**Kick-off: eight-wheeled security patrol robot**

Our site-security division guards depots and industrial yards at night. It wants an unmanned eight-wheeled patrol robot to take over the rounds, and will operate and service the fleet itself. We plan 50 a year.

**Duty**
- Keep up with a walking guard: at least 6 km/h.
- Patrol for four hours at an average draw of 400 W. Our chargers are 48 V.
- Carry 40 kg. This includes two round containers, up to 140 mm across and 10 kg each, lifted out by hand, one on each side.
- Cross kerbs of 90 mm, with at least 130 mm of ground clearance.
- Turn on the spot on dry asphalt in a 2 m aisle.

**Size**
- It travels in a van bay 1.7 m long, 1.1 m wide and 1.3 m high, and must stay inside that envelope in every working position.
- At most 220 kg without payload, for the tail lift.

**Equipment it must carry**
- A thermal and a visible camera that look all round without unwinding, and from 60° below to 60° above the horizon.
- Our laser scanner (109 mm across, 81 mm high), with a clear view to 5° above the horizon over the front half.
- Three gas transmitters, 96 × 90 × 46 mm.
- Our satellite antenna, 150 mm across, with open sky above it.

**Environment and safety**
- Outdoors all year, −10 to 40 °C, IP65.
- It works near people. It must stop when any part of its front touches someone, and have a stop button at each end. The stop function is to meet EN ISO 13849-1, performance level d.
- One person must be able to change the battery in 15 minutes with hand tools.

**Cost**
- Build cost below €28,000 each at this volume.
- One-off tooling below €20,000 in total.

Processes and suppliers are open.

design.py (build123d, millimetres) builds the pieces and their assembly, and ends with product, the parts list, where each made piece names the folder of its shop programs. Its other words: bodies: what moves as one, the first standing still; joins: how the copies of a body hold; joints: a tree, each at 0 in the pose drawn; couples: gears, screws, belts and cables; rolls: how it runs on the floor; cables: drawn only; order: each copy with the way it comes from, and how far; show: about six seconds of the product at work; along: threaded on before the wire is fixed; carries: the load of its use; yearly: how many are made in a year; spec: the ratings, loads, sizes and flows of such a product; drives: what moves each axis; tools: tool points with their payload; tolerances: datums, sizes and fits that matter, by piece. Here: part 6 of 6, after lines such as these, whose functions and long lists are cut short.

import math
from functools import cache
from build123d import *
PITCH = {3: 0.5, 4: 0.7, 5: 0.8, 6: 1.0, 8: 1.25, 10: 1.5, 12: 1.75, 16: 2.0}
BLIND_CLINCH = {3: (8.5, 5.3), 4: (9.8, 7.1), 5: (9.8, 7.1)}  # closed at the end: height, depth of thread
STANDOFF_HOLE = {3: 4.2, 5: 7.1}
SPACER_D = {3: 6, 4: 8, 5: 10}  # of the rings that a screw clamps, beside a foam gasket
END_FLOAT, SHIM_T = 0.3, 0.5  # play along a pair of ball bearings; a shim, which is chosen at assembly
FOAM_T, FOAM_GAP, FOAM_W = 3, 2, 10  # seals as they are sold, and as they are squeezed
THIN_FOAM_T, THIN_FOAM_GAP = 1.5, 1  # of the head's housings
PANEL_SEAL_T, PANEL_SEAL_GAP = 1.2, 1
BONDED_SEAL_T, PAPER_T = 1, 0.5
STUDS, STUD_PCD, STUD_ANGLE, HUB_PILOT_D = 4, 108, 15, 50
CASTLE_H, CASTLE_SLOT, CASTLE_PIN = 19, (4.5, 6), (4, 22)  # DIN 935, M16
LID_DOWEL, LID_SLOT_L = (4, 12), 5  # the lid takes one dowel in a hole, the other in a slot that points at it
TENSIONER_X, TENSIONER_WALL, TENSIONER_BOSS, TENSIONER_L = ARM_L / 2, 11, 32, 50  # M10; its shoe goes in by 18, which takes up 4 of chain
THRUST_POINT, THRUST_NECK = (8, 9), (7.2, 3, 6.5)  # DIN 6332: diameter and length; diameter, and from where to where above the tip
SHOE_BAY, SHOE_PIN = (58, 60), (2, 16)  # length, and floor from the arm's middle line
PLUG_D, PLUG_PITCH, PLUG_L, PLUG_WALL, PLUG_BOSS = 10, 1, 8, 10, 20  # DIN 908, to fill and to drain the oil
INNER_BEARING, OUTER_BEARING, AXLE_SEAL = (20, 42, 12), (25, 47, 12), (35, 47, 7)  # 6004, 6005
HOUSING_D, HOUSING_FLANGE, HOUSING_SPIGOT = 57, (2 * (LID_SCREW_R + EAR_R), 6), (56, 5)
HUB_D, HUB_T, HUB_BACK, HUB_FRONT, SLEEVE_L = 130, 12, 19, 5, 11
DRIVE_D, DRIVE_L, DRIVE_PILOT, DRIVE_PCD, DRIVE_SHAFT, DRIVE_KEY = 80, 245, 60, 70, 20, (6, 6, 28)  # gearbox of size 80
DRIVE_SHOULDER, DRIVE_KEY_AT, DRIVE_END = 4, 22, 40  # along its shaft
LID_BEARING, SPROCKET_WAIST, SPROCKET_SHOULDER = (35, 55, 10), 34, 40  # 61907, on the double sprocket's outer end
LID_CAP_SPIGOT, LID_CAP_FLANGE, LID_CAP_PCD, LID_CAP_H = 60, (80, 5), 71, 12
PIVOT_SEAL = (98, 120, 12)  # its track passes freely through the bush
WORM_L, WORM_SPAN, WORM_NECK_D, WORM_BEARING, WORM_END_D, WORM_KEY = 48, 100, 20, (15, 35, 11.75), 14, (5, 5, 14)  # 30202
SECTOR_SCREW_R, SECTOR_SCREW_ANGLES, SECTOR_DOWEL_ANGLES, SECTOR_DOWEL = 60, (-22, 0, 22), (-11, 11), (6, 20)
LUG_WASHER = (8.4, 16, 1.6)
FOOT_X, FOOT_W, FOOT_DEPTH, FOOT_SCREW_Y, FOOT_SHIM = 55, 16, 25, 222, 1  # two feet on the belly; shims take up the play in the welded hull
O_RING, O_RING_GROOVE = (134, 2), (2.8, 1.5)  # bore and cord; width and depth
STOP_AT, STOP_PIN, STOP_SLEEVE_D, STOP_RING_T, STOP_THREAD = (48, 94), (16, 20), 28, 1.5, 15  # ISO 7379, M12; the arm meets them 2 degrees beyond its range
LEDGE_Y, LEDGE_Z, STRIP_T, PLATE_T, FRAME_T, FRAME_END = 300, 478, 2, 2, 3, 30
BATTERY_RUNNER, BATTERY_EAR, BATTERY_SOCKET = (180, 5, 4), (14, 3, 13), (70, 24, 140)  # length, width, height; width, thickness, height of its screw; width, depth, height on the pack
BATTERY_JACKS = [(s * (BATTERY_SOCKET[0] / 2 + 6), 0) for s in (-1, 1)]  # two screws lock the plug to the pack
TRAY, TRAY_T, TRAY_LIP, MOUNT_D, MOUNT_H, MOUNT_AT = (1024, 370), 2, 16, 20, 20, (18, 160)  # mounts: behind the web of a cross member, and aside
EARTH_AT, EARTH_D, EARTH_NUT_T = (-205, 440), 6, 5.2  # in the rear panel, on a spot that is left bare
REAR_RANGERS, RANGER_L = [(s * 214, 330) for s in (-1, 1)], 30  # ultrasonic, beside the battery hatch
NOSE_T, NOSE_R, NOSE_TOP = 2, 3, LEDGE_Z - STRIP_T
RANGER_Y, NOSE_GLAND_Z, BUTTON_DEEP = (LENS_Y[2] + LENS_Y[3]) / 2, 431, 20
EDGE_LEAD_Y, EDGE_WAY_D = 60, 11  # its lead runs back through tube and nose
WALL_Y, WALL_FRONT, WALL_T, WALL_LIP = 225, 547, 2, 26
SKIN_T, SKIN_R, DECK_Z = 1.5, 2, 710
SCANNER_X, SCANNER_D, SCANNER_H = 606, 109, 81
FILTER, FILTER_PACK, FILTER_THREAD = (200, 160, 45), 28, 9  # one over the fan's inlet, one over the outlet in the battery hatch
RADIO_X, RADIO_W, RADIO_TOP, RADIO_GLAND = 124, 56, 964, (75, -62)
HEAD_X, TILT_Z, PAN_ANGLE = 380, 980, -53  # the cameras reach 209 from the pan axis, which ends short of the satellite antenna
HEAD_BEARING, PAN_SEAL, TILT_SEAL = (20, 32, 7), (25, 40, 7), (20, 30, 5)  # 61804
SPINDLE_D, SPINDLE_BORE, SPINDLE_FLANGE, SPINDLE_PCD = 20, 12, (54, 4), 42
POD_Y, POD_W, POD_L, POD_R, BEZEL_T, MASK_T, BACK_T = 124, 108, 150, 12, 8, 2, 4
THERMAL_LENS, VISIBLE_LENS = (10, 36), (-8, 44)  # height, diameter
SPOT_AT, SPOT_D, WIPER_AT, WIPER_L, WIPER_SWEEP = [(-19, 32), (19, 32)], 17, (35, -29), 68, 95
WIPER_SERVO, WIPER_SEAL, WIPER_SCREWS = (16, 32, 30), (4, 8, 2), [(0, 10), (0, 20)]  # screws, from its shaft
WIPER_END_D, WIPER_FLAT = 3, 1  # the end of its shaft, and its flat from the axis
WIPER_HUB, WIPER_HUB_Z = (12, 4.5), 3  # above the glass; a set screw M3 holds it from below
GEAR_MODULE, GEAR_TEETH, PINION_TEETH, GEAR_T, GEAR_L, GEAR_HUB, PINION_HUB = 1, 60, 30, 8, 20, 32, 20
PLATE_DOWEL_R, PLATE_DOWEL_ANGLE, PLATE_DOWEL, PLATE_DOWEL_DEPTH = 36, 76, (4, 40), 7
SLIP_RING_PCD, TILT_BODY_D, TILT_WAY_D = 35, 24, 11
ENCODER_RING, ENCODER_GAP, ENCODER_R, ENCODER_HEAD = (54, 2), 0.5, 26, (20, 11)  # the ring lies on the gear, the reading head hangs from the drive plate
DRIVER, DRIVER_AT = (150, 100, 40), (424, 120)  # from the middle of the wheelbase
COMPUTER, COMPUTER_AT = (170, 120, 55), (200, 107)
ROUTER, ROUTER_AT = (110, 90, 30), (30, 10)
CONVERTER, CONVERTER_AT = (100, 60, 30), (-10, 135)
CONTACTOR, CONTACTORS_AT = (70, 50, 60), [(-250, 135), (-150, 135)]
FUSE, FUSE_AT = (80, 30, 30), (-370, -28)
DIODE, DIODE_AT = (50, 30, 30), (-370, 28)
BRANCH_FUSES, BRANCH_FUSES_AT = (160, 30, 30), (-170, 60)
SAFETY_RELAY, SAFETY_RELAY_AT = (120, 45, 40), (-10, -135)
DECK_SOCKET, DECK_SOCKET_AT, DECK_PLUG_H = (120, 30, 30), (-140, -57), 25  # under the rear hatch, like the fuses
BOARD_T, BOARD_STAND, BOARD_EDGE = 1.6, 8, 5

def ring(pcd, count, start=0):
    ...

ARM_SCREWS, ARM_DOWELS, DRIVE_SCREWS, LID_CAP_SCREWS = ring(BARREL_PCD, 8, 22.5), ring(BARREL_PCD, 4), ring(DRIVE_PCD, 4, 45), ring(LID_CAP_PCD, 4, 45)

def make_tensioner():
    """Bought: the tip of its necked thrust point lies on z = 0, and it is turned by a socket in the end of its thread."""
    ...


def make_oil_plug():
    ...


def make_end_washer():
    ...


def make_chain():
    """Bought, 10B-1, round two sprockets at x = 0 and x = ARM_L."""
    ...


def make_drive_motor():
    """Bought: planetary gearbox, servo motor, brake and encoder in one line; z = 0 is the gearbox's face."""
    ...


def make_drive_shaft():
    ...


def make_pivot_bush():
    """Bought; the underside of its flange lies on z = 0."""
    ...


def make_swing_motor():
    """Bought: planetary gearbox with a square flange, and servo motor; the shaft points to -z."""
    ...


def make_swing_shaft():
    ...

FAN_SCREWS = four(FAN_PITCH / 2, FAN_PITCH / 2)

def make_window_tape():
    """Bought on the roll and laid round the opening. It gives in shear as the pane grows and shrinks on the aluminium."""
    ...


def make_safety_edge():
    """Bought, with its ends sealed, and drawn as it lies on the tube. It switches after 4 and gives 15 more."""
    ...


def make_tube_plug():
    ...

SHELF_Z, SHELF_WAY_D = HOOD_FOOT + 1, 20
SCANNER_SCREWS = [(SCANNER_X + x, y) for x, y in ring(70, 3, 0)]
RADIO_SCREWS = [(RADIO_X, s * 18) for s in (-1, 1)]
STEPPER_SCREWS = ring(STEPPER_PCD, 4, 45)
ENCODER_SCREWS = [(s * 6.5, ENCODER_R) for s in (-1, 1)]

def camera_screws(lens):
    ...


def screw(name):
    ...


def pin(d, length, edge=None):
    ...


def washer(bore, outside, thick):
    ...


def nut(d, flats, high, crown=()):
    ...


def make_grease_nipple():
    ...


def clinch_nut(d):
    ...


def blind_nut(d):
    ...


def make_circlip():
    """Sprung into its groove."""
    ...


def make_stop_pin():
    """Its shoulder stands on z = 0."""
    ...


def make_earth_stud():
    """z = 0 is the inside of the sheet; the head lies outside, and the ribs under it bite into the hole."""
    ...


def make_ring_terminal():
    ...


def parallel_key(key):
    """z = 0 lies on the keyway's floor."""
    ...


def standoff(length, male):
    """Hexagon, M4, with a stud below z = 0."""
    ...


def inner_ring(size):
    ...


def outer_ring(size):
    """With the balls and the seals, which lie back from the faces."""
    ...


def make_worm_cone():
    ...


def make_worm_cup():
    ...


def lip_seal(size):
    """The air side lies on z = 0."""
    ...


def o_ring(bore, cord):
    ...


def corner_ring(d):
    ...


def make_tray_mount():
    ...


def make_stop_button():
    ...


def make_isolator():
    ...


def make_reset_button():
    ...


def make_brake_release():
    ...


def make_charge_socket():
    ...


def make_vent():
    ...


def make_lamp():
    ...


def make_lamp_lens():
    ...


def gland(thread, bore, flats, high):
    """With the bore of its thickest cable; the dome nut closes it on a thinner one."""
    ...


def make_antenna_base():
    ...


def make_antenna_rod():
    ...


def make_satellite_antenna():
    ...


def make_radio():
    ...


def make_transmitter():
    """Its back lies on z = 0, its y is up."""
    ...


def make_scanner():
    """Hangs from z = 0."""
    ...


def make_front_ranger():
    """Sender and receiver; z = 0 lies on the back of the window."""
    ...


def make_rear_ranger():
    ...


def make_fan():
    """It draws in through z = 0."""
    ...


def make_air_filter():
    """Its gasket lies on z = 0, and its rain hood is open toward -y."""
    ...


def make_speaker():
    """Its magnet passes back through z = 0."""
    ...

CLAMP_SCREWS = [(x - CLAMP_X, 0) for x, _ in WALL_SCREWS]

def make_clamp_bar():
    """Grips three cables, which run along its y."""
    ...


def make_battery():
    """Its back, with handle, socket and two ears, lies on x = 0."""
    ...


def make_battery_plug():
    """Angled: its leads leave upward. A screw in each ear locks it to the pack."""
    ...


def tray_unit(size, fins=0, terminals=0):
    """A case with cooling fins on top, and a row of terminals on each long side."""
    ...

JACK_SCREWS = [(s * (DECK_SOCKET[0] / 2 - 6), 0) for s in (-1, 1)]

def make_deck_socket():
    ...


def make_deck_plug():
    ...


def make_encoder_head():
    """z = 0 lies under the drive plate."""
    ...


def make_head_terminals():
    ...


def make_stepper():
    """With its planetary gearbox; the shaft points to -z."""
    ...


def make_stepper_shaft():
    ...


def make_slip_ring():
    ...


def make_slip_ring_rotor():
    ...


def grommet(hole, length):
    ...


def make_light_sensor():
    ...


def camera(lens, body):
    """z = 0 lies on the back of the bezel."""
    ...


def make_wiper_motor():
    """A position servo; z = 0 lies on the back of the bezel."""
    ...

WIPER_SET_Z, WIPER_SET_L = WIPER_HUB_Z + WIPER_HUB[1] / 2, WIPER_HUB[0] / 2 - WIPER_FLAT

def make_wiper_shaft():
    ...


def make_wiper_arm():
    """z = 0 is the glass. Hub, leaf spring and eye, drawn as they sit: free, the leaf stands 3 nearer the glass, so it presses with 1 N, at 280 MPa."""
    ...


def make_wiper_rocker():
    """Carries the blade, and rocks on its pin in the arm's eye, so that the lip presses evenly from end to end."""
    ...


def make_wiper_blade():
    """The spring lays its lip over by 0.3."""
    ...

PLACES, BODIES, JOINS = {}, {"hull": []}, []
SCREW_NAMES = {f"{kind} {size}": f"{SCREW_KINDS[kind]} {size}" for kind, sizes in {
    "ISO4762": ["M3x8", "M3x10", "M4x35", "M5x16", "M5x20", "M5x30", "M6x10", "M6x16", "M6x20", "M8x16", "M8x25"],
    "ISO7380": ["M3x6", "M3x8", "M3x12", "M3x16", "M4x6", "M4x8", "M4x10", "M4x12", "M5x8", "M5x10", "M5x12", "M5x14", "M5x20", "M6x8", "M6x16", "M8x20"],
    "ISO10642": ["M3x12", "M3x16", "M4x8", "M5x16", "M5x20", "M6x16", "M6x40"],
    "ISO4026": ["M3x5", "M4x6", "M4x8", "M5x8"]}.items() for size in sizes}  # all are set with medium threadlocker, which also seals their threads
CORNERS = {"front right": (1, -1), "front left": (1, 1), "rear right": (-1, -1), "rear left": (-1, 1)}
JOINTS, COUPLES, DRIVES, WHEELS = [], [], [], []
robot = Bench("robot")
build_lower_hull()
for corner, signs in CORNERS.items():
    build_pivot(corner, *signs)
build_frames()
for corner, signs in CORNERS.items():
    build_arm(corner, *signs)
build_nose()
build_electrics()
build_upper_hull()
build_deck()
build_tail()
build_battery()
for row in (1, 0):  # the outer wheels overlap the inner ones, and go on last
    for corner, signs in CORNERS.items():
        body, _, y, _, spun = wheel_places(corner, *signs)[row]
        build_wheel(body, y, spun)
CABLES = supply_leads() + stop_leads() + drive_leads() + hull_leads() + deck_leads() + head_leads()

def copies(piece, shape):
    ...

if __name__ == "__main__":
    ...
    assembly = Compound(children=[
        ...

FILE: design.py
        *copies("Washer M8", washer(*LUG_WASHER)),  # Washer M8
        *copies("End washer", make_end_washer()),  # End washer
        *copies("Wedge washer", washer(10.7, 16.6, 2)),  # Wedge washer
        *copies("Circlip", make_circlip()),  # Circlip
        *copies("Shim 25x35", washer(25, 35, SHIM_T)),  # Shim 25x35
        *copies("Shim 20x28", washer(20, 28, SHIM_T)),  # Shim 20x28
        *copies("Shim 8x14", washer(8.2, 14, FOOT_SHIM)),  # Shim 8x14
        *copies("Chain tensioner", make_tensioner()),  # Chain tensioner
        *copies("Shoe pin", pin(*SHOE_PIN)),  # Shoe pin
        *copies("Oil plug", make_oil_plug()),  # Oil plug
        *copies("Sealing nut", nut(10, 17, 8)),  # Sealing nut
        *copies("Nut M6", nut(EARTH_D, 10, EARTH_NUT_T)),  # Nut M6
        *copies("Earth stud", make_earth_stud()),  # Earth stud
        *copies("Ring terminal", make_ring_terminal()),  # Ring terminal
        *copies("Inner axle bearing inner ring", inner_ring(INNER_BEARING)),  # Inner axle bearing inner ring
        *copies("Inner axle bearing outer ring", outer_ring(INNER_BEARING)),  # Inner axle bearing outer ring
        *copies("Outer axle bearing inner ring", inner_ring(OUTER_BEARING)),  # Outer axle bearing inner ring
        *copies("Outer axle bearing outer ring", outer_ring(OUTER_BEARING)),  # Outer axle bearing outer ring
        *copies("Lid bearing inner ring", inner_ring(LID_BEARING)),  # Lid bearing inner ring
        *copies("Lid bearing outer ring", outer_ring(LID_BEARING)),  # Lid bearing outer ring
        *copies("Pivot bush", make_pivot_bush()),  # Pivot bush
        *copies("Head bearing inner ring", inner_ring(HEAD_BEARING)),  # Head bearing inner ring
        *copies("Head bearing outer ring", outer_ring(HEAD_BEARING)),  # Head bearing outer ring
        *copies("Worm bearing cone", make_worm_cone()),  # Worm bearing cone
        *copies("Worm bearing cup", make_worm_cup()),  # Worm bearing cup
        *copies("Axle seal", lip_seal(AXLE_SEAL)),  # Axle seal
        *copies("Pivot seal", lip_seal(PIVOT_SEAL)),  # Pivot seal
        *copies("Pan seal", lip_seal(PAN_SEAL)),  # Pan seal
        *copies("Tilt seal", lip_seal(TILT_SEAL)),  # Tilt seal
        *copies("Wiper seal", lip_seal(WIPER_SEAL)),  # Wiper seal
        *copies("Pivot O-ring", o_ring(*O_RING)),  # Pivot O-ring
        *copies("Housing O-ring", corner_ring(HOUSING_SPIGOT[0])),  # Housing O-ring
        *copies("Lid cap O-ring", corner_ring(LID_CAP_SPIGOT)),  # Lid cap O-ring
        *copies("Shaft O-ring", corner_ring(SPINDLE_D)),  # Shaft O-ring
        *copies("Sealing washer 12", washer(12, 17, PANEL_SEAL_T)),  # Sealing washer 12
        *copies("Sealing washer 16", washer(16, 22, PANEL_SEAL_T)),  # Sealing washer 16
        *copies("Sealing washer 22", washer(22, 29, PANEL_SEAL_T)),  # Sealing washer 22
        *copies("Bonded seal M4", washer(4.9, 8.6, BONDED_SEAL_T)),  # Bonded seal M4
        *copies("Bonded seal M6", washer(6.7, 11, BONDED_SEAL_T)),  # Bonded seal M6
        *copies("Bonded seal M8", washer(8.7, 14, BONDED_SEAL_T)),  # Bonded seal M8
        *copies("Bonded seal M10", washer(10.7, 16, BONDED_SEAL_T)),  # Bonded seal M10
        *copies("Spacer M3", washer(3.2, SPACER_D[3], FOAM_GAP)),  # Spacer M3
        *copies("Spacer M3x1", washer(3.2, SPACER_D[3], THIN_FOAM_GAP)),  # Spacer M3x1
        *copies("Spacer M4", washer(4.3, SPACER_D[4], FOAM_GAP)),  # Spacer M4
        *copies("Spacer M5", washer(5.3, SPACER_D[5], FOAM_GAP)),  # Spacer M5
        *copies("Chain", make_chain()),  # Chain
        *copies("Key 6x6x28", parallel_key(DRIVE_KEY)),  # Key 6x6x28
        *copies("Key 5x5x14", parallel_key(WORM_KEY)),  # Key 5x5x14
        *copies("Dowel 4x12", pin(*LID_DOWEL)),  # Dowel 4x12
        *copies("Dowel 4x40", pin(*PLATE_DOWEL)),  # Dowel 4x40
        *copies("Dowel 5x14", pin(5, 14)),  # Dowel 5x14
        *copies("Dowel 6x20", pin(*SECTOR_DOWEL)),  # Dowel 6x20
        *copies("Drive gearmotor", make_drive_motor()),  # Drive gearmotor
        *copies("Drive gearmotor shaft", make_drive_shaft()),  # Drive gearmotor shaft
        *copies("Swing gearmotor", make_swing_motor()),  # Swing gearmotor
        *copies("Swing gearmotor shaft", make_swing_shaft()),  # Swing gearmotor shaft
        *copies("Stop pin", make_stop_pin()),  # Stop pin
        *copies("Stop sleeve", washer(STOP_PIN[0] + 0.2, STOP_SLEEVE_D, STOP_PIN[1] + STOP_RING_T)),  # Stop sleeve
        *copies("Stop sealing ring", washer(12.2, 16, STOP_RING_T)),  # Stop sealing ring
        *copies("Grease nipple", make_grease_nipple()),  # Grease nipple
        *copies("Tray mount", make_tray_mount()),  # Tray mount
        *copies("Tube plug", make_tube_plug()),  # Tube plug
        *copies("Safety edge", make_safety_edge()),  # Safety edge
        *copies("Window tape", make_window_tape()),  # Window tape
        *copies("Stop button", make_stop_button()),  # Stop button
        *copies("Reset button", make_reset_button()),  # Reset button
        *copies("Brake release", make_brake_release()),  # Brake release
        *copies("Isolator", make_isolator()),  # Isolator
        *copies("Charge socket", make_charge_socket()),  # Charge socket
        *copies("Vent", make_vent()),  # Vent
        *copies("Lamp", make_lamp()),  # Lamp
        *copies("Lamp lens", make_lamp_lens()),  # Lamp lens
        *copies("Front ranger", make_front_ranger()),  # Front ranger
        *copies("Rear ranger", make_rear_ranger()),  # Rear ranger
        *copies("Fan", make_fan()),  # Fan
        *copies("Air filter", make_air_filter()),  # Air filter
        *copies("Gland M12", gland(12, 7, 15, 20)),  # Gland M12
        *copies("Gland M16", gland(16, 10, 19, 22)),  # Gland M16
        *copies("Panel nut M12", nut(12, 15, 2.8)),  # Panel nut M12
        *copies("Panel nut M16", nut(16, 19, 2.8)),  # Panel nut M16
        *copies("Panel nut M22", nut(22, 27, 3)),  # Panel nut M22
        *copies("Panel nut M30", nut(30, 36, 4)),  # Panel nut M30
        *copies("Antenna base", make_antenna_base()),  # Antenna base
        *copies("Antenna rod", make_antenna_rod()),  # Antenna rod
        *copies("Satellite antenna", make_satellite_antenna()),  # Satellite antenna
        *copies("Radio", make_radio()),  # Radio
        *copies("Gas transmitter", make_transmitter()),  # Gas transmitter
        *copies("Laser scanner", make_scanner()),  # Laser scanner
        *copies("Loudspeaker", make_speaker()),  # Loudspeaker
        *copies("Clamp bar", make_clamp_bar()),  # Clamp bar
        *copies("Battery", make_battery()),  # Battery
        *copies("Battery plug", make_battery_plug()),  # Battery plug
        *copies("Servo driver", tray_unit(DRIVER, 10, 5)),  # Servo driver
        *copies("Computer", tray_unit(COMPUTER, 12, 4)),  # Computer
        *copies("Router", tray_unit(ROUTER, 0, 4)),  # Router
        *copies("Converter", tray_unit(CONVERTER, 7, 2)),  # Converter
        *copies("Contactor", tray_unit(CONTACTOR, 0, 2)),  # Contactor
        *copies("Main fuse", tray_unit(FUSE, 0, 2)),  # Main fuse
        *copies("Branch fuses", tray_unit(BRANCH_FUSES, 0, 7)),  # Branch fuses
        *copies("Charge diode", tray_unit(DIODE, 4, 1)),  # Charge diode
        *copies("Safety relay", tray_unit(SAFETY_RELAY, 0, 5)),  # Safety relay
        *copies("Deck socket", make_deck_socket()),  # Deck socket
        *copies("Deck plug", make_deck_plug()),  # Deck plug
        *copies("Geared stepper", make_stepper()),  # Geared stepper
        *copies("Geared stepper shaft", make_stepper_shaft()),  # Geared stepper shaft
        *copies("Slip ring", make_slip_ring()),  # Slip ring
        *copies("Slip ring rotor", make_slip_ring_rotor()),  # Slip ring rotor
        *copies("Encoder head", make_encoder_head()),  # Encoder head
        *copies("Encoder ring", washer(GEAR_HUB + 0.1, *ENCODER_RING)),  # Encoder ring
        *copies("Head terminals", make_head_terminals()),  # Head terminals
        *copies("Thermal camera", camera(THERMAL_LENS, (44, 44, 42))),  # Thermal camera
        *copies("Visible camera", camera(VISIBLE_LENS, (48, 56, 66))),  # Visible camera
        *copies("Thermal window", pin(THERMAL_LENS[1], MASK_T, 0.2)),  # Thermal window
        *copies("Visible window", pin(VISIBLE_LENS[1], MASK_T, 0.2)),  # Visible window
        *copies("Spot lamp", pin(SPOT_D - 0.1, BEZEL_T)),  # Spot lamp
        *copies("Light sensor", make_light_sensor()),  # Light sensor
        *copies("Tilt grommet", grommet(TILT_WAY_D, 6)),  # Tilt grommet
        *copies("Shelf grommet", grommet(SHELF_WAY_D, WALL_T)),  # Shelf grommet
        *copies("Nose grommet", grommet(EDGE_WAY_D, NOSE_T)),  # Nose grommet
        *copies("Wiper motor", make_wiper_motor()),  # Wiper motor
        *copies("Wiper motor shaft", make_wiper_shaft()),  # Wiper motor shaft
        *copies("Wiper arm", make_wiper_arm()),  # Wiper arm
        *copies("Wiper rocker", make_wiper_rocker()),  # Wiper rocker
        *copies("Wiper blade", make_wiper_blade()),  # Wiper blade
        *copies("Clinch nut M3", clinch_nut(3)),  # Clinch nut M3
        *copies("Clinch nut M4", clinch_nut(4)),  # Clinch nut M4
        *copies("Clinch nut M6", clinch_nut(6)),  # Clinch nut M6
        *copies("Board standoff", washer(3, STANDOFF_HOLE[3], BOARD_STAND)),  # Board standoff
        *copies("Ledge standoff", washer(5, STANDOFF_HOLE[5], FRAME_T + FOAM_GAP)),  # Ledge standoff
        *copies("Blind clinch nut M3", blind_nut(3)),  # Blind clinch nut M3
        *copies("Blind clinch nut M4", blind_nut(4)),  # Blind clinch nut M4
        *copies("Blind clinch nut M5", blind_nut(5)),  # Blind clinch nut M5
        *copies("Standoff M4x25", standoff(25, 6)),  # Standoff M4x25
        *copies("Standoff M4x30", standoff(30, 4.5)),  # Standoff M4x30
        *copies("Cap screw M3x8", screw("ISO4762 M3x8")),  # Cap screw M3x8
        *copies("Cap screw M3x10", screw("ISO4762 M3x10")),  # Cap screw M3x10
        *copies("Cap screw M4x35", screw("ISO4762 M4x35")),  # Cap screw M4x35
        *copies("Cap screw M5x16", screw("ISO4762 M5x16")),  # Cap screw M5x16
        *copies("Cap screw M5x20", screw("ISO4762 M5x20")),  # Cap screw M5x20
        *copies("Cap screw M5x30", screw("ISO4762 M5x30")),  # Cap screw M5x30
        *copies("Cap screw M6x10", screw("ISO4762 M6x10")),  # Cap screw M6x10
        *copies("Cap screw M6x16", screw("ISO4762 M6x16")),  # Cap screw M6x16
        *copies("Cap screw M6x20", screw("ISO4762 M6x20")),  # Cap screw M6x20
        *copies("Cap screw M8x16", screw("ISO4762 M8x16")),  # Cap screw M8x16
        *copies("Cap screw M8x25", screw("ISO4762 M8x25")),  # Cap screw M8x25
        *copies("Button screw M3x6", screw("ISO7380 M3x6")),  # Button screw M3x6
        *copies("Button screw M3x8", screw("ISO7380 M3x8")),  # Button screw M3x8
        *copies("Button screw M3x12", screw("ISO7380 M3x12")),  # Button screw M3x12
        *copies("Button screw M3x16", screw("ISO7380 M3x16")),  # Button screw M3x16
        *copies("Button screw M4x6", screw("ISO7380 M4x6")),  # Button screw M4x6
        *copies("Button screw M4x8", screw("ISO7380 M4x8")),  # Button screw M4x8
        *copies("Button screw M4x10", screw("ISO7380 M4x10")),  # Button screw M4x10
        *copies("Button screw M4x12", screw("ISO7380 M4x12")),  # Button screw M4x12
        *copies("Button screw M5x8", screw("ISO7380 M5x8")),  # Button screw M5x8
        *copies("Button screw M5x10", screw("ISO7380 M5x10")),  # Button screw M5x10
        *copies("Button screw M5x12", screw("ISO7380 M5x12")),  # Button screw M5x12
        *copies("Button screw M5x14", screw("ISO7380 M5x14")),  # Button screw M5x14
        *copies("Button screw M5x20", screw("ISO7380 M5x20")),  # Button screw M5x20
        *copies("Button screw M6x8", screw("ISO7380 M6x8")),  # Button screw M6x8
        *copies("Button screw M6x16", screw("ISO7380 M6x16")),  # Button screw M6x16
        *copies("Button screw M8x20", screw("ISO7380 M8x20")),  # Button screw M8x20
        *copies("Countersunk screw M3x12", screw("ISO10642 M3x12")),  # Countersunk screw M3x12
        *copies("Countersunk screw M3x16", screw("ISO10642 M3x16")),  # Countersunk screw M3x16
        *copies("Countersunk screw M4x8", screw("ISO10642 M4x8")),  # Countersunk screw M4x8
        *copies("Countersunk screw M5x16", screw("ISO10642 M5x16")),  # Countersunk screw M5x16
        *copies("Countersunk screw M5x20", screw("ISO10642 M5x20")),  # Countersunk screw M5x20
        *copies("Countersunk screw M6x16", screw("ISO10642 M6x16")),  # Countersunk screw M6x16
        *copies("Countersunk screw M6x40", screw("ISO10642 M6x40")),  # Countersunk screw M6x40
        *copies("Set screw M3x5", screw("ISO4026 M3x5")),  # Set screw M3x5
        *copies("Set screw M4x6", screw("ISO4026 M4x6")),  # Set screw M4x6
        *copies("Set screw M4x8", screw("ISO4026 M4x8")),  # Set screw M4x8
        *copies("Set screw M5x8", screw("ISO4026 M5x8")),  # Set screw M5x8
    ])

SHEET, BILLET, STRONG, EXTRUDED, SHAFT = "aluminium 5052-H32", "aluminium 6061-T6", "aluminium 7075-T6", "aluminium 6063-T6", "alloy steel 42CrMo4"
PURPLE, LILAC, DARK, LIGHT, PALE, WHITE, ANODISED = "#4b3d64 paint", "#6f5c92 paint", "#2e2934 paint", "#8a7d8c paint", "#c9bba4 paint", "#e6e0d4 paint", "black anodised aluminium"


def made(folder, material, finish, **more):
    return {"folder": folder, "material": material, "finish": finish, **more}


def bought(name, grams, finish="steel", material="steel", **more):
    return {"bought": name, "grams": grams, "finish": finish, "material": material, **more}


def holes(d, points, start, end, pitch=None):
    return [{"male": False, "d": d, "pitch": pitch or PITCH[d], "from": [x, y, start], "to": [x, y, end]} for x, y in points]


def stud(d, length, pitch=None):
    return [{"male": True, "d": d, "pitch": pitch or PITCH[d], "from": [0, 0, 0], "to": [0, 0, -length]}]


def blind_thread(d):
    return holes(d, [(0, 0)], -1.4, BLIND_CLINCH[d][1] - 1.4)


def driven(rolled, swing=0):
    """The swing lifts the first and the last wheel of each side, to climb a step or to turn on the spot.

    The controller turns each drive back by its arm's angle, so that the tyres roll and don't scrub.
    """
    return {joint: sy * angle for corner, (sx, sy) in CORNERS.items() for joint, angle in ((f"{corner} arm", -sx * swing), (f"{corner} drive", rolled + sx * swing))}


PIECES = {
    "Wheel disc": made("disc", "aluminium 6061-T6", PALE),
    "Hub": made("hub", STRONG, PALE, threads=holes(10, ring(STUD_PCD, STUDS, 45), 0, -HUB_T)),
    "Long axle": made("long_axle", SHAFT, "zinc steel"),
    "Short axle": made("short_axle", SHAFT, "zinc steel"),
    "Seal sleeve": made("seal_sleeve", "stainless steel 420", "stainless steel"),
    "Axle spacer": made("axle_spacer", "stainless steel 303", "stainless steel"),
    "Long axle housing": made("long_housing", BILLET, ANODISED),
    "Short axle housing": made("short_housing", BILLET, ANODISED),
    "Arm case": made("arm_case", BILLET, ANODISED),
    "Arm gasket": made("arm_gasket", "card", "card"),
    "Arm lid": made("arm_lid", BILLET, ANODISED),
    "Lid cap": made("lid_cap", BILLET, ANODISED),
    "Double sprocket": made("double_sprocket", "steel C45", "steel"),
    "Wheel sprocket": made("wheel_sprocket", "steel C45", "steel"),
    "Chain shoe": made("chain_shoe", "acetal (POM)", "white plastic"),
    "Pivot barrel": made("barrel", STRONG, ANODISED),
    "Worm sector": made("sector", "phosphor bronze", "bronze"),
    "Worm": made("worm", SHAFT, "steel"),
    "Pivot case": made("pivot_case", BILLET, "aluminium"),
    "Pivot cover": made("pivot_cover", BILLET, "aluminium"),
    "Worm cap": made("worm_cap", BILLET, "aluminium"),
    "Motor adapter": made("motor_adapter", BILLET, "aluminium"),
    "Coupling": made("coupling", "steel C45", "blackened steel"),
    "Side plate": made("side_plate", SHEET, DARK),
    "Belly": made("belly", SHEET, DARK),
    "Ledge frame": made("ledge_frame", SHEET, DARK),
    "Hull gasket": made("hull_gasket", "foam", "black rubber"),
    "Deck gasket": made("deck_gasket", "foam", "black rubber"),
    "Battery hatch gasket": made("battery_hatch_gasket", "foam", "black rubber"),
    "Belly hatch gasket": made("belly_hatch_gasket", "foam", "black rubber"),
    "Rear hatch gasket": made("rear_hatch_gasket", "foam", "black rubber"),
    "Speaker gasket": made("speaker_gasket", "foam", "black rubber"),
    "Battery hatch": made("battery_hatch", SHEET, DARK),
    "Belly hatch": made("belly_hatch", SHEET, DARK),
    "Rear hatch": made("rear_hatch", SHEET, DARK),
    "Bumper beam": made("bumper_beam", BILLET, DARK),
    "Ledge strip": made("ledge_strip", SHEET, LIGHT),
    "Cross member": made("cross_member", SHEET, "aluminium"),
    "Battery rail": made("battery_rail", BILLET, DARK),
    "Tray": made("tray", SHEET, "aluminium"),
    "Power board": made("power_board", "FR4", "green plastic"),
    "Control board": made("control_board", "FR4", "green plastic"),
    "Left cheek": made("left_cheek", SHEET, LILAC),
    "Right cheek": made("right_cheek", SHEET, LILAC),
    "Nose panel": made("nose_panel", SHEET, "#3b3049 paint"),
    "Nose back": made("nose_back", SHEET, PURPLE),
    "Nose window": made("nose_window", "acrylic", "#6b5a50 plastic"),
    "Bumper": made("bumper", "structural steel S355", DARK),
    "Bumper post": made("bumper_post", "mild steel S235", DARK),
    "Lamp plate": made("lamp_plate", SHEET, LILAC),
    "Top plate": made("top_plate", SHEET, DARK),
    "Left wall": made("left_wall", SHEET, DARK),
    "Right wall": made("right_wall", SHEET, DARK),
    "Front wall": made("front_wall", SHEET, DARK),
    "Rear wall": made("rear_wall", SHEET, DARK),
    "Scanner shelf": made("scanner_shelf", SHEET, DARK),
    "Deck": made("deck", SHEET, PURPLE),
    "Deck doubler": made("deck_doubler", SHEET, "aluminium"),
    "Roof doubler": made("roof_doubler", SHEET, "aluminium"),
    "Hood tab": made("hood_tab", SHEET, PURPLE),
    "Hood": made("hood", SHEET, PURPLE),
    "Fairing": made("fairing", SHEET, PURPLE),
    "Fin": made("fin", SHEET, PURPLE),
    "Turret left side": made("turret_left", SHEET, PURPLE),
    "Turret right side": made("turret_right", SHEET, PURPLE),
    "Turret roof": made("turret_roof", SHEET, PURPLE),
    "Speaker bracket": made("speaker_bracket", SHEET, PURPLE),
    "Speaker cover": made("speaker_cover", "ASA", PURPLE),
    "Holder band": made("holder_band", SHEET, PURPLE),
    "Holder top": made("holder_top", SHEET, PURPLE),
    "Holder floor": made("holder_floor", SHEET, PURPLE),
    "Holder back": made("holder_back", SHEET, PURPLE),
    "Sensor roof": made("sensor_roof", SHEET, PURPLE),
    "Base gasket": made("base_gasket", "rubber EPDM", "grey rubber"),
    "Box gasket": made("box_gasket", "foam", "grey rubber"),
    "Thermal gasket": made("thermal_gasket", "foam", "grey rubber"),
    "Visible gasket": made("visible_gasket", "foam", "grey rubber"),
    "Head base": made("head_base", BILLET, WHITE),
    "Pan spindle": made("pan_spindle", "stainless steel 303", "stainless steel"),
    "Tilt shaft": made("tilt_shaft", "stainless steel 303", "stainless steel"),
    "Head gear": made("head_gear", STRONG, "aluminium"),
    "Head pinion": made("head_pinion", "brass C360", "brass"),
    "Drive plate": made("drive_plate", SHEET, "aluminium"),
    "Head box": made("head_box", EXTRUDED, WHITE),
    "Head cheek": made("head_cheek", BILLET, WHITE),
    "Thermal housing": made("thermal_housing", EXTRUDED, WHITE),
    "Visible housing": made("visible_housing", EXTRUDED, WHITE),
    "Thermal back": made("thermal_back", SHEET, WHITE),
    "Visible back": made("visible_back", SHEET, WHITE),
    "Thermal bezel": made("thermal_bezel", BILLET, WHITE),
    "Visible bezel": made("visible_bezel", BILLET, WHITE),
    "Thermal mask": made("thermal_mask", "acrylic", "black plastic"),
    "Visible mask": made("visible_mask", "acrylic", "black plastic"),
    "Sun shield": made("sun_shield", SHEET, WHITE),
    "Camera hub": made("pod_hub", BILLET, "aluminium"),
    "Rim": bought("tubeless rim 15 M/C x MT 1.85, ISO 4249-3, without spoke holes", 980, PALE, EXTRUDED),
    "Tyre": bought("tubeless tyre 2.50-15, block tread", 2000, "black rubber", "rubber NR"),
    "Tyre valve": bought("snap-in tyre valve for an 8.8 mm hole, with cap", 8, "black rubber", "rubber EPDM"),
    "Wheel stud": {"bought": "ROD M10x26"},
    "Wheel nut": {"bought": "DIN1587 M10"},
    "Axle nut": bought("castle nut DIN 935 M16", 35, "zinc steel", "steel", threads=holes(16, [(0, 0)], 0, CASTLE_H)),
    "Axle pin": bought("spring pin ISO 8752 4 x 22", 1.3, "stainless steel", "stainless steel"),
    "Axle washer": bought("thick washer DIN 7349, 17 x 40 x 6", 48, "zinc steel"),
    "Washer M8": {"bought": "ISO7089 M8"},
    "End washer": bought("countersunk shaft end washer 32 x 4, for M6", 22, "blackened steel"),
    "Wedge washer": bought("wedge-locking washer pair M10, 10.7 x 16.6 x 2", 2, "zinc steel"),
    "Circlip": bought("bore circlip DIN 472 47 x 1.75, groove 49.5 x 1.85", 6.5, "blackened steel", "spring steel", flexible=True),
    "Shim 25x35": bought("shim ring 25 x 35 x 0.5, steel, DIN 988", 1.8),
    "Shim 20x28": bought("shim ring 20 x 28 x 0.5, steel, DIN 988", 1.2),
    "Shim 8x14": bought("shim ring 8 x 14 x 1, stainless, DIN 988", 0.8, "stainless steel", "stainless steel"),
    "Chain tensioner": bought("grub screw with thrust point DIN 6332 M10 x 50, hexagon socket", 24, "stainless steel", "stainless steel",
                              threads=[{"male": True, "d": 10, "pitch": 1.5, "from": [0, 0, THRUST_POINT[1]], "to": [0, 0, TENSIONER_L]}]),
    "Shoe pin": bought("spring pin ISO 8752 2 x 16", 0.25, "stainless steel", "stainless steel"),
    "Oil plug": bought("screw plug DIN908 M10x1, steel, hexagon socket 5", 7, "zinc steel", "steel", threads=stud(PLUG_D, PLUG_L, PLUG_PITCH)),
    "Sealing nut": bought("sealing lock nut M10 with polyamide ring", 9, "zinc steel", "steel", threads=holes(10, [(0, 0)], 0, 8)),
    "Nut M6": {"bought": "ISO4032 M6"},
    "Earth stud": bought("self-clinching stud M6 x 15 with a raised head", 4, "stainless steel", "stainless steel", threads=[{"male": True, "d": EARTH_D, "pitch": 1, "from": [0, 0, 0.5], "to": [0, 0, 12]}]),
    "Ring terminal": bought("insulated ring terminal for an M6 stud and 6 mm2", 2, "yellow plastic", "copper"),
    "Inner axle bearing inner ring": bought("ball bearing 6004-2RS, 20 x 42 x 12", 22),
    "Inner axle bearing outer ring": bought("ball bearing 6004-2RS, 20 x 42 x 12", 45),
    "Outer axle bearing inner ring": bought("ball bearing 6005-2RS, 25 x 47 x 12", 27),
    "Outer axle bearing outer ring": bought("ball bearing 6005-2RS, 25 x 47 x 12", 51),
    "Lid bearing inner ring": bought("ball bearing 61907-2RS, 35 x 55 x 10", 28),
    "Lid bearing outer ring": bought("ball bearing 61907-2RS, 35 x 55 x 10", 48),
    "Pivot bush": bought("flanged plain bush 100 x 105 x 20, flange 113 x 2.5, fibre-reinforced sliding polymer, 80 MPa", 30, "grey plastic", "PA6-GF30"),
    "Head bearing inner ring": bought("thin section ball bearing 61804-2RS, 20 x 32 x 7", 6),
    "Head bearing outer ring": bought("thin section ball bearing 61804-2RS, 20 x 32 x 7", 12),
    "Worm bearing cone": bought("tapered roller bearing 30202 J2", 35),
    "Worm bearing cup": bought("tapered roller bearing 30202 J2", 20),
    "Axle seal": bought("rotary shaft seal 35 x 47 x 7, type A, nbr", 12, "black rubber", "rubber NBR"),
    "Pivot seal": bought("rotary shaft seal 98 x 120 x 12, type A, nbr", 70, "black rubber", "rubber NBR"),
    "Pan seal": bought("rotary shaft seal 25 x 40 x 7, type A, nbr", 11, "black rubber", "rubber NBR"),
    "Tilt seal": bought("rotary shaft seal 20 x 30 x 5, type A, nbr", 5, "black rubber", "rubber NBR"),
    "Wiper seal": bought("rotary shaft seal 4 x 8 x 2, nbr", 0.2, "black rubber", "rubber NBR"),
    "Pivot O-ring": bought("O-ring 134 x 2, NBR", 1.7, "black rubber", "rubber NBR"),
    "Housing O-ring": bought("O-ring 56 x 1.5, NBR", 0.4, "black rubber", "rubber NBR"),
    "Lid cap O-ring": bought("O-ring 60 x 1.5, NBR", 0.4, "black rubber", "rubber NBR"),
    "Shaft O-ring": bought("O-ring 20 x 1.5, NBR", 0.15, "black rubber", "rubber NBR"),
    "Sealing washer 12": bought("flat sealing washer 12 x 17 x 1.2, EPDM", 0.2, "black rubber", "rubber EPDM"),
    "Sealing washer 16": bought("flat sealing washer 16 x 22 x 1.2, EPDM", 0.3, "black rubber", "rubber EPDM"),
    "Sealing washer 22": bought("flat sealing washer 22 x 29 x 1.2, EPDM", 0.4, "black rubber", "rubber EPDM"),
    "Bonded seal M4": bought("bonded seal M4, 4.9 x 8.6 x 1, nitrile", 0.2, "zinc steel"),
    "Bonded seal M6": bought("bonded seal M6, 6.7 x 11 x 1, nitrile", 0.4, "zinc steel"),
    "Bonded seal M8": bought("bonded seal M8, 8.7 x 14 x 1, nitrile", 0.5, "zinc steel"),
    "Bonded seal M10": bought("bonded seal M10, 10.7 x 16 x 1, nitrile", 0.6, "zinc steel"),
    "Spacer M3": bought("round spacer M3 x 2, aluminium", 0.1, "aluminium", "aluminium"),
    "Spacer M3x1": bought("round spacer M3 x 1, aluminium", 0.05, "aluminium", "aluminium"),
    "Spacer M4": bought("round spacer M4 x 2, aluminium", 0.2, "aluminium", "aluminium"),
    "Spacer M5": bought("round spacer M5 x 2, aluminium", 0.3, "aluminium", "aluminium"),
    "Chain": bought("roller chain 10B-1, simplex, straight side plates, 36 pitches", 570, "grey steel"),
    "Key 6x6x28": bought("parallel key DIN 6885 A 6 x 6 x 28", 7),
    "Key 5x5x14": bought("parallel key DIN 6885 A 5 x 5 x 14", 3),
    "Dowel 4x12": {"bought": "ISO2338 4x12"},
    "Dowel 4x40": {"bought": "ISO2338 4x40"},
    "Dowel 5x14": {"bought": "ISO2338 5x14"},
    "Dowel 6x20": {"bought": "ISO2338 6x20"},
    "Drive gearmotor": bought("servo gearmotor 48 V 750 W, 3000 rpm, planetary 40:1, 80 N m, 160 N m peak, round body 80, with brake and encoder", 5080, "black paint", "aluminium", threads=holes(6, DRIVE_SCREWS, 0, -10)),
    "Drive gearmotor shaft": bought("servo gearmotor 48 V 750 W, 3000 rpm, planetary 40:1, 80 N m, 160 N m peak, round body 80, with brake and encoder", 220, "steel", "steel", threads=holes(6, [(0, 0)], DRIVE_END, DRIVE_END - 16)),
    "Swing gearmotor": bought("servo gearmotor 48 V 400 W, 3000 rpm, planetary 20:1, with brake and absolute encoder", 2380, "black paint", "aluminium"),
    "Swing gearmotor shaft": bought("servo gearmotor 48 V 400 W, 3000 rpm, planetary 20:1, with brake and absolute encoder", 70),
    "Stop pin": bought("shoulder screw 16 x 20, M12, ISO 7379, 12.9", 80, "zinc steel", "steel", threads=stud(12, 18.4)),
    "Stop sleeve": bought("polyurethane spring tube 28 x 16, 90 Shore A, cut to length", 11, "black rubber", "TPU"),
    "Stop sealing ring": bought("flat sealing ring DIN 7603 12 x 16 x 1.5, aluminium", 0.4, "aluminium", "aluminium"),
    "Grease nipple": bought("grease nipple DIN 71412 A, M6", 3, "zinc steel", "steel", threads=stud(6, 5)),
    "Tray mount": bought("rubber buffer mount 20 x 20 M6, stud 18 mm and tapped hole", 20, "black rubber", "rubber", threads=stud(6, 18) + holes(6, [(0, 0)], MOUNT_H, MOUNT_H - 6.5)),
    "Tube plug": bought("ribbed tube plug 25 x 15", 3, "black plastic", "LDPE"),
    "Safety edge": bought("self-adhesive safety switching edge 25 x 25, 8.2 kOhm, with sealed ends and lead, IP65", 190, "black rubber", "rubber EPDM"),
    "Window tape": bought("double-sided acrylic foam glazing tape 6 x 1, cut to length", 3.5, "black rubber", "foam"),
    "Stop button": bought("latching emergency stop switch, red mushroom 30 mm, 2 NC, short body with lead, IP65", 35, "#8a1c22 plastic", "PA6", threads=stud(22, BUTTON_DEEP, 1.5)),
    "Reset button": bought("push button 22 mm, blue, 1 NO, short body with lead, IP65", 20, "blue plastic", "PA6", threads=stud(22, BUTTON_DEEP, 1.5)),
    "Brake release": bought("key switch 22 mm, 60 V 5 A, 1 NO and 1 NC, IP65", 45, "black plastic", "PA6", threads=stud(22, 28, 1.5)),
    "Isolator": bought("battery isolator switch 60 V 100 A", 110, "red plastic", "PA6", threads=stud(22, 45, 1.5)),
    "Charge socket": bought("charge socket 60 V 30 A, with cap, IP67", 35, "black plastic", "PA6", threads=stud(22, 28, 1.5)),
    "Vent": bought("pressure-equalising vent M12", 3, "black plastic", "PA6", threads=stud(12, 10, 1.5)),
    "Lamp": bought("LED lamp 12 V 3 W, M30, IP67", 40, "black plastic", "aluminium", threads=stud(30, 24, 1.5)),
    "Lamp lens": bought("LED lamp 12 V 3 W, M30, IP67", 4, "#d8cfc0 plastic", "PC"),
    "Front ranger": bought("ultrasonic range sensor with two transducers, 12 V 0.5 W, 3 m, RS485, IP67", 45, "grey plastic", "ABS"),
    "Rear ranger": bought("ultrasonic range sensor M16, 12 V 0.5 W, 3 m, RS485, IP67", 20, "black plastic", "PA6", threads=stud(16, RANGER_L, 1.5)),
    "Fan": bought("axial fan 120 x 120 x 25, 12 V 20 W, 280 m3/h, 210 Pa, with thermistor", 260, "black plastic", "PBT-GF30"),
    "Air filter": bought("vent filter 200 x 160 with pleated PTFE membrane, gasket and rain hood, IP65, 60 Pa at 80 m3/h", 300, DARK, "ASA", threads=holes(4, FAN_SCREWS, 0, FILTER_THREAD)),
    "Gland M12": bought("nylon dome gland M12 x 1.5, for 3.5 to 7 mm, IP68", 4, "black plastic", "PA6", threads=stud(12, 8, 1.5)),
    "Gland M16": bought("nylon dome gland M16 x 1.5, for 4.5 to 10 mm, IP68", 7, "#e6e0d4 plastic", "PA6", threads=stud(16, 8, 1.5)),

    "Panel nut M12": bought("panel nut M12 x 1.5", 2, "nickel", "brass", threads=holes(12, [(0, 0)], 0, 2.8, 1.5)),
    "Panel nut M16": bought("panel nut M16 x 1.5", 3, "nickel", "brass", threads=holes(16, [(0, 0)], 0, 2.8, 1.5)),
    "Panel nut M22": bought("panel nut M22 x 1.5", 5, "nickel", "brass", threads=holes(22, [(0, 0)], 0, 3, 1.5)),
    "Panel nut M30": bought("panel nut M30 x 1.5", 11, "nickel", "brass", threads=holes(30, [(0, 0)], 0, 4, 1.5)),
    "Antenna base": bought("rod antenna 1.4 GHz, 285 mm, N bulkhead", 70, "nickel", "brass", threads=stud(16, 14, 1.5)),
    "Antenna rod": bought("rod antenna 1.4 GHz, 285 mm, N bulkhead", 80, "#4a4248 plastic", "PC"),
    "Satellite antenna": bought("flat GNSS antenna with RTK receiver, 150 mm, 12 V 1 W", 160, "#7a72c0 plastic", "ASA", threads=stud(16, 16, 1.5)),
    "Radio": bought("outdoor 5 GHz radio with antenna, 12 V 8 W", 480, "#e6e0d4 plastic", "ASA", threads=holes(4, [(x - RADIO_X, y) for x, y in RADIO_SCREWS], 0, 10)),
    "Gas transmitter": bought("gas transmitter 12 V 1 W, RS485, IP65, with wall lugs", 190, "#e6e0d4 plastic", "ABS"),
    "Laser scanner": bought("16-line laser scanner 12 V 12 W, IP67", 840, "black plastic", "aluminium", threads=holes(4, [(x - SCANNER_X, y) for x, y in SCANNER_SCREWS], 0, -10)),
    "Loudspeaker": bought("waterproof loudspeaker 66 mm, 8 ohm 10 W, with microphone", 120, "black plastic", "ABS"),
    "Clamp bar": bought("strain relief bar for three 4 mm cables, with two brass inserts M4", 30, "black plastic", "PA6", threads=holes(4, CLAMP_SCREWS, 0, 9)),
    "Battery": bought("slide-in LiFePO4 battery 48 V 40 Ah, 100 A, with fuse, protection board, thermistor, handle and shrouded socket", 17000, "blue paint", "steel",
                      threads=[{"male": False, "d": 4, "pitch": PITCH[4], "from": [0, y, BATTERY_SOCKET[2]], "to": [9, y, BATTERY_SOCKET[2]]} for y, _ in BATTERY_JACKS]),
    "Battery plug": bought("two-pole angled plug 120 A, keyed and finger-proof, with screw lock", 90, "grey plastic", "PC"),
    "Servo driver": bought("two-channel servo driver 48 V, 20 A a channel, 50 A peak, CAN, safe torque off, brake outputs with release input", 520, "black paint", "aluminium"),
    "Computer": bought("fanless computer 12 V 40 W, with IMU and audio amplifier", 1200, "grey paint", "aluminium"),
    "Router": bought("radio router with Ethernet switch, 12 V 8 W", 300, "blue paint", "aluminium"),
    "Converter": bought("DC-DC converter 48 V to 12 V 15 A", 350, "aluminium", "aluminium"),
    "Contactor": bought("DC contactor 100 A with precharge and mirror contact, coil 12 V 2 W", 300, "black plastic", "PA6"),
    "Main fuse": bought("fuse holder with fuse 100 A 80 V", 70, "black plastic", "PA6"),
    "Branch fuses": bought("fuse block 80 V with minus bar and fuses 4 x 40 A, 10 A, 25 A, 5 A", 190, "black plastic", "PA6"),
    "Charge diode": bought("ideal diode module 80 V 30 A", 50, "aluminium", "aluminium"),
    "Safety relay": bought("safety relay 12 V, PL e: two two-channel stop inputs, 8.2 kOhm edge input, enable input, monitored reset, four force-guided outputs", 200, "yellow plastic", "PA6"),
    "Deck socket": bought("keyed mixed-contact socket for power, signals, Ethernet and two coax, with terminals", 90, "grey plastic", "PC", threads=holes(4, JACK_SCREWS, DECK_SOCKET[2], DECK_SOCKET[2] - 9)),
    "Deck plug": bought("keyed mixed-contact plug for power, signals, Ethernet and two coax, with cable grip", 70, "grey plastic", "PC"),
    "Geared stepper": bought("stepper gearmotor NEMA 14, 1 A, precision planetary 27:1, 12 arcmin, 3 N m", 290, "black paint", "steel", threads=holes(3, STEPPER_SCREWS, 0, 7)),
    "Geared stepper shaft": bought("stepper gearmotor NEMA 14, 1 A, precision planetary 27:1, 12 arcmin, 3 N m", 20),
    "Slip ring": bought("capsule slip ring 22 mm, 18 ways, 2 A, with Ethernet", 25, "black plastic", "PA6"),
    "Slip ring rotor": bought("capsule slip ring 22 mm, 18 ways, 2 A, with Ethernet", 6, "black plastic", "PA6"),
    "Encoder head": bought("reading head of an absolute magnetic ring encoder, 16 bit, 5 V, pulse output", 5, "black plastic", "aluminium", threads=holes(3, ENCODER_SCREWS, 0, -7)),
    "Encoder ring": bought("code ring of an absolute magnetic ring encoder, 32 x 54 x 2", 18, "grey steel"),
    "Head terminals": bought("plug-in terminal block, 18 ways, 2 A", 10, "green plastic", "PA6"),
    "Thermal camera": bought("thermal camera core 640 x 512 with lens, 12 V 2 W", 180, "black paint", "aluminium", threads=holes(3, camera_screws((0, THERMAL_LENS[1])), 0, -6)),
    "Visible camera": bought("zoom camera block 30x, 12 V 4 W", 300, "black paint", "aluminium", threads=holes(3, camera_screws((0, VISIBLE_LENS[1])), 0, -6)),
    "Thermal window": bought("germanium window 36 x 2", 11, "#b8c4b0 paint", "glass"),
    "Visible window": bought("glass window 44 x 2", 8, "clear", "glass"),
    "Spot lamp": bought("LED spot 17 mm, 12 V 1 W", 4, "#d8cfc0 plastic", "PC"),
    "Light sensor": bought("daylight sensor 7 mm", 0.2, "grey plastic", "PC"),
    "Tilt grommet": bought("rubber grommet sleeve for an 11 mm hole", 0.4, "black rubber", "rubber EPDM"),
    "Shelf grommet": bought("rubber grommet sleeve for a 20 mm hole", 0.5, "black rubber", "rubber EPDM"),
    "Nose grommet": bought("rubber grommet sleeve for an 11 mm hole in 2 mm sheet", 0.3, "black rubber", "rubber EPDM"),
    "Wiper motor": bought("position servo 12 V 6 W, 0.15 N m, 180 degrees a second, with encoder and set end positions", 32, "black paint", "aluminium", threads=holes(3, WIPER_SCREWS, 0, -8)),
    "Wiper motor shaft": bought("position servo 12 V 6 W, 0.15 N m, 180 degrees a second, with encoder and set end positions", 2),
    "Wiper arm": bought("sprung wiper arm with rocking blade, 68 mm, 1 N, for a 3 mm D-shaft", 4.5, "stainless steel", "stainless spring steel 301",
                        threads=[{"male": False, "d": 3, "pitch": PITCH[3], "from": [0, -WIPER_HUB[0] / 2, WIPER_SET_Z], "to": [0, -WIPER_FLAT, WIPER_SET_Z]}]),
    "Wiper rocker": bought("sprung wiper arm with rocking blade, 68 mm, 1 N, for a 3 mm D-shaft", 1.8, "aluminium", "aluminium"),
    "Wiper blade": bought("sprung wiper arm with rocking blade, 68 mm, 1 N, for a 3 mm D-shaft", 0.5, "black rubber", "rubber EPDM"),
    "Clinch nut M3": {"bought": "CLINCH M3"},
    "Clinch nut M4": {"bought": "CLINCH M4"},
    "Clinch nut M6": {"bought": "CLINCH M6"},
    "Board standoff": {"bought": "STANDOFF M3x8"},
    "Ledge standoff": {"bought": "STANDOFF M5x5"},
    "Blind clinch nut M3": bought("blind self-clinching nut M3, closed end", 1.7, "stainless steel", "stainless steel", threads=blind_thread(3)),
    "Blind clinch nut M4": bought("blind self-clinching nut M4, closed end", 3, "stainless steel", "stainless steel", threads=blind_thread(4)),
    "Blind clinch nut M5": bought("blind self-clinching nut M5, closed end", 3.4, "stainless steel", "stainless steel", threads=blind_thread(5)),
    "Standoff M4x25": bought("hexagon standoff M4 x 25, male and female", 7, "stainless steel", "stainless steel", threads=stud(4, 6) + holes(4, [(0, 0)], 25, 16)),
    "Standoff M4x30": bought("hexagon standoff M4 x 30, male and female", 8, "stainless steel", "stainless steel", threads=stud(4, 4.5) + holes(4, [(0, 0)], 30, 21)),
    **{name: {"bought": size, "finish": "stainless steel"} for size, name in SCREW_NAMES.items()},
}

product = {
    "name": "Eight-wheeled patrol robot",
    "yearly": 50,
    "pieces": PIECES,
    "bodies": BODIES,
    "joins": JOINS,
    "joints": JOINTS,
    "couples": COUPLES,
    "drives": DRIVES,
    "rolls": {"along": [1, 0, 0], "wheels": WHEELS, "driven_by": "front right outer wheel"},  # all eight are driven, and it steers by skidding
    "tools": [{"on": "Deck-1", "at": [100, 0, DECK_Z], "payload_kg": 40}],  # the load on deck and side holders together, at one point
    "carries": [{"on": ["Deck-1"], "newtons": 400}],
    "cables": CABLES,
    "order": robot.steps,
    # The dowels that carry the swing torque: each barrel is screwed to its arm case and its sector, their holes are reamed through both, and the three stay together as a numbered set.
    "tolerances": {"together": [["Pivot barrel", "Arm case"], ["Pivot barrel", "Worm sector"]]},
    "show": [
        {"move": {**driven(160), "pan": -PAN_ANGLE}, "seconds": 1.5},
        {"move": {"pan": 130, "tilt": 30, "wiper": WIPER_SWEEP}, "seconds": 1.2},
        {"light": True, "seconds": 0.4},
        {"move": {**driven(160, 12), "pan": -50, "tilt": -30, "wiper": 0}, "seconds": 1.7},
        {"move": {**driven(300), "pan": 0, "tilt": 0}, "seconds": 1.5},
    ],
    "spec": {"grams": 160000, "size": [1510, 965, 1051], "volts": 48, "watts": 400, "ip": 65, "run_hours": 4},
}
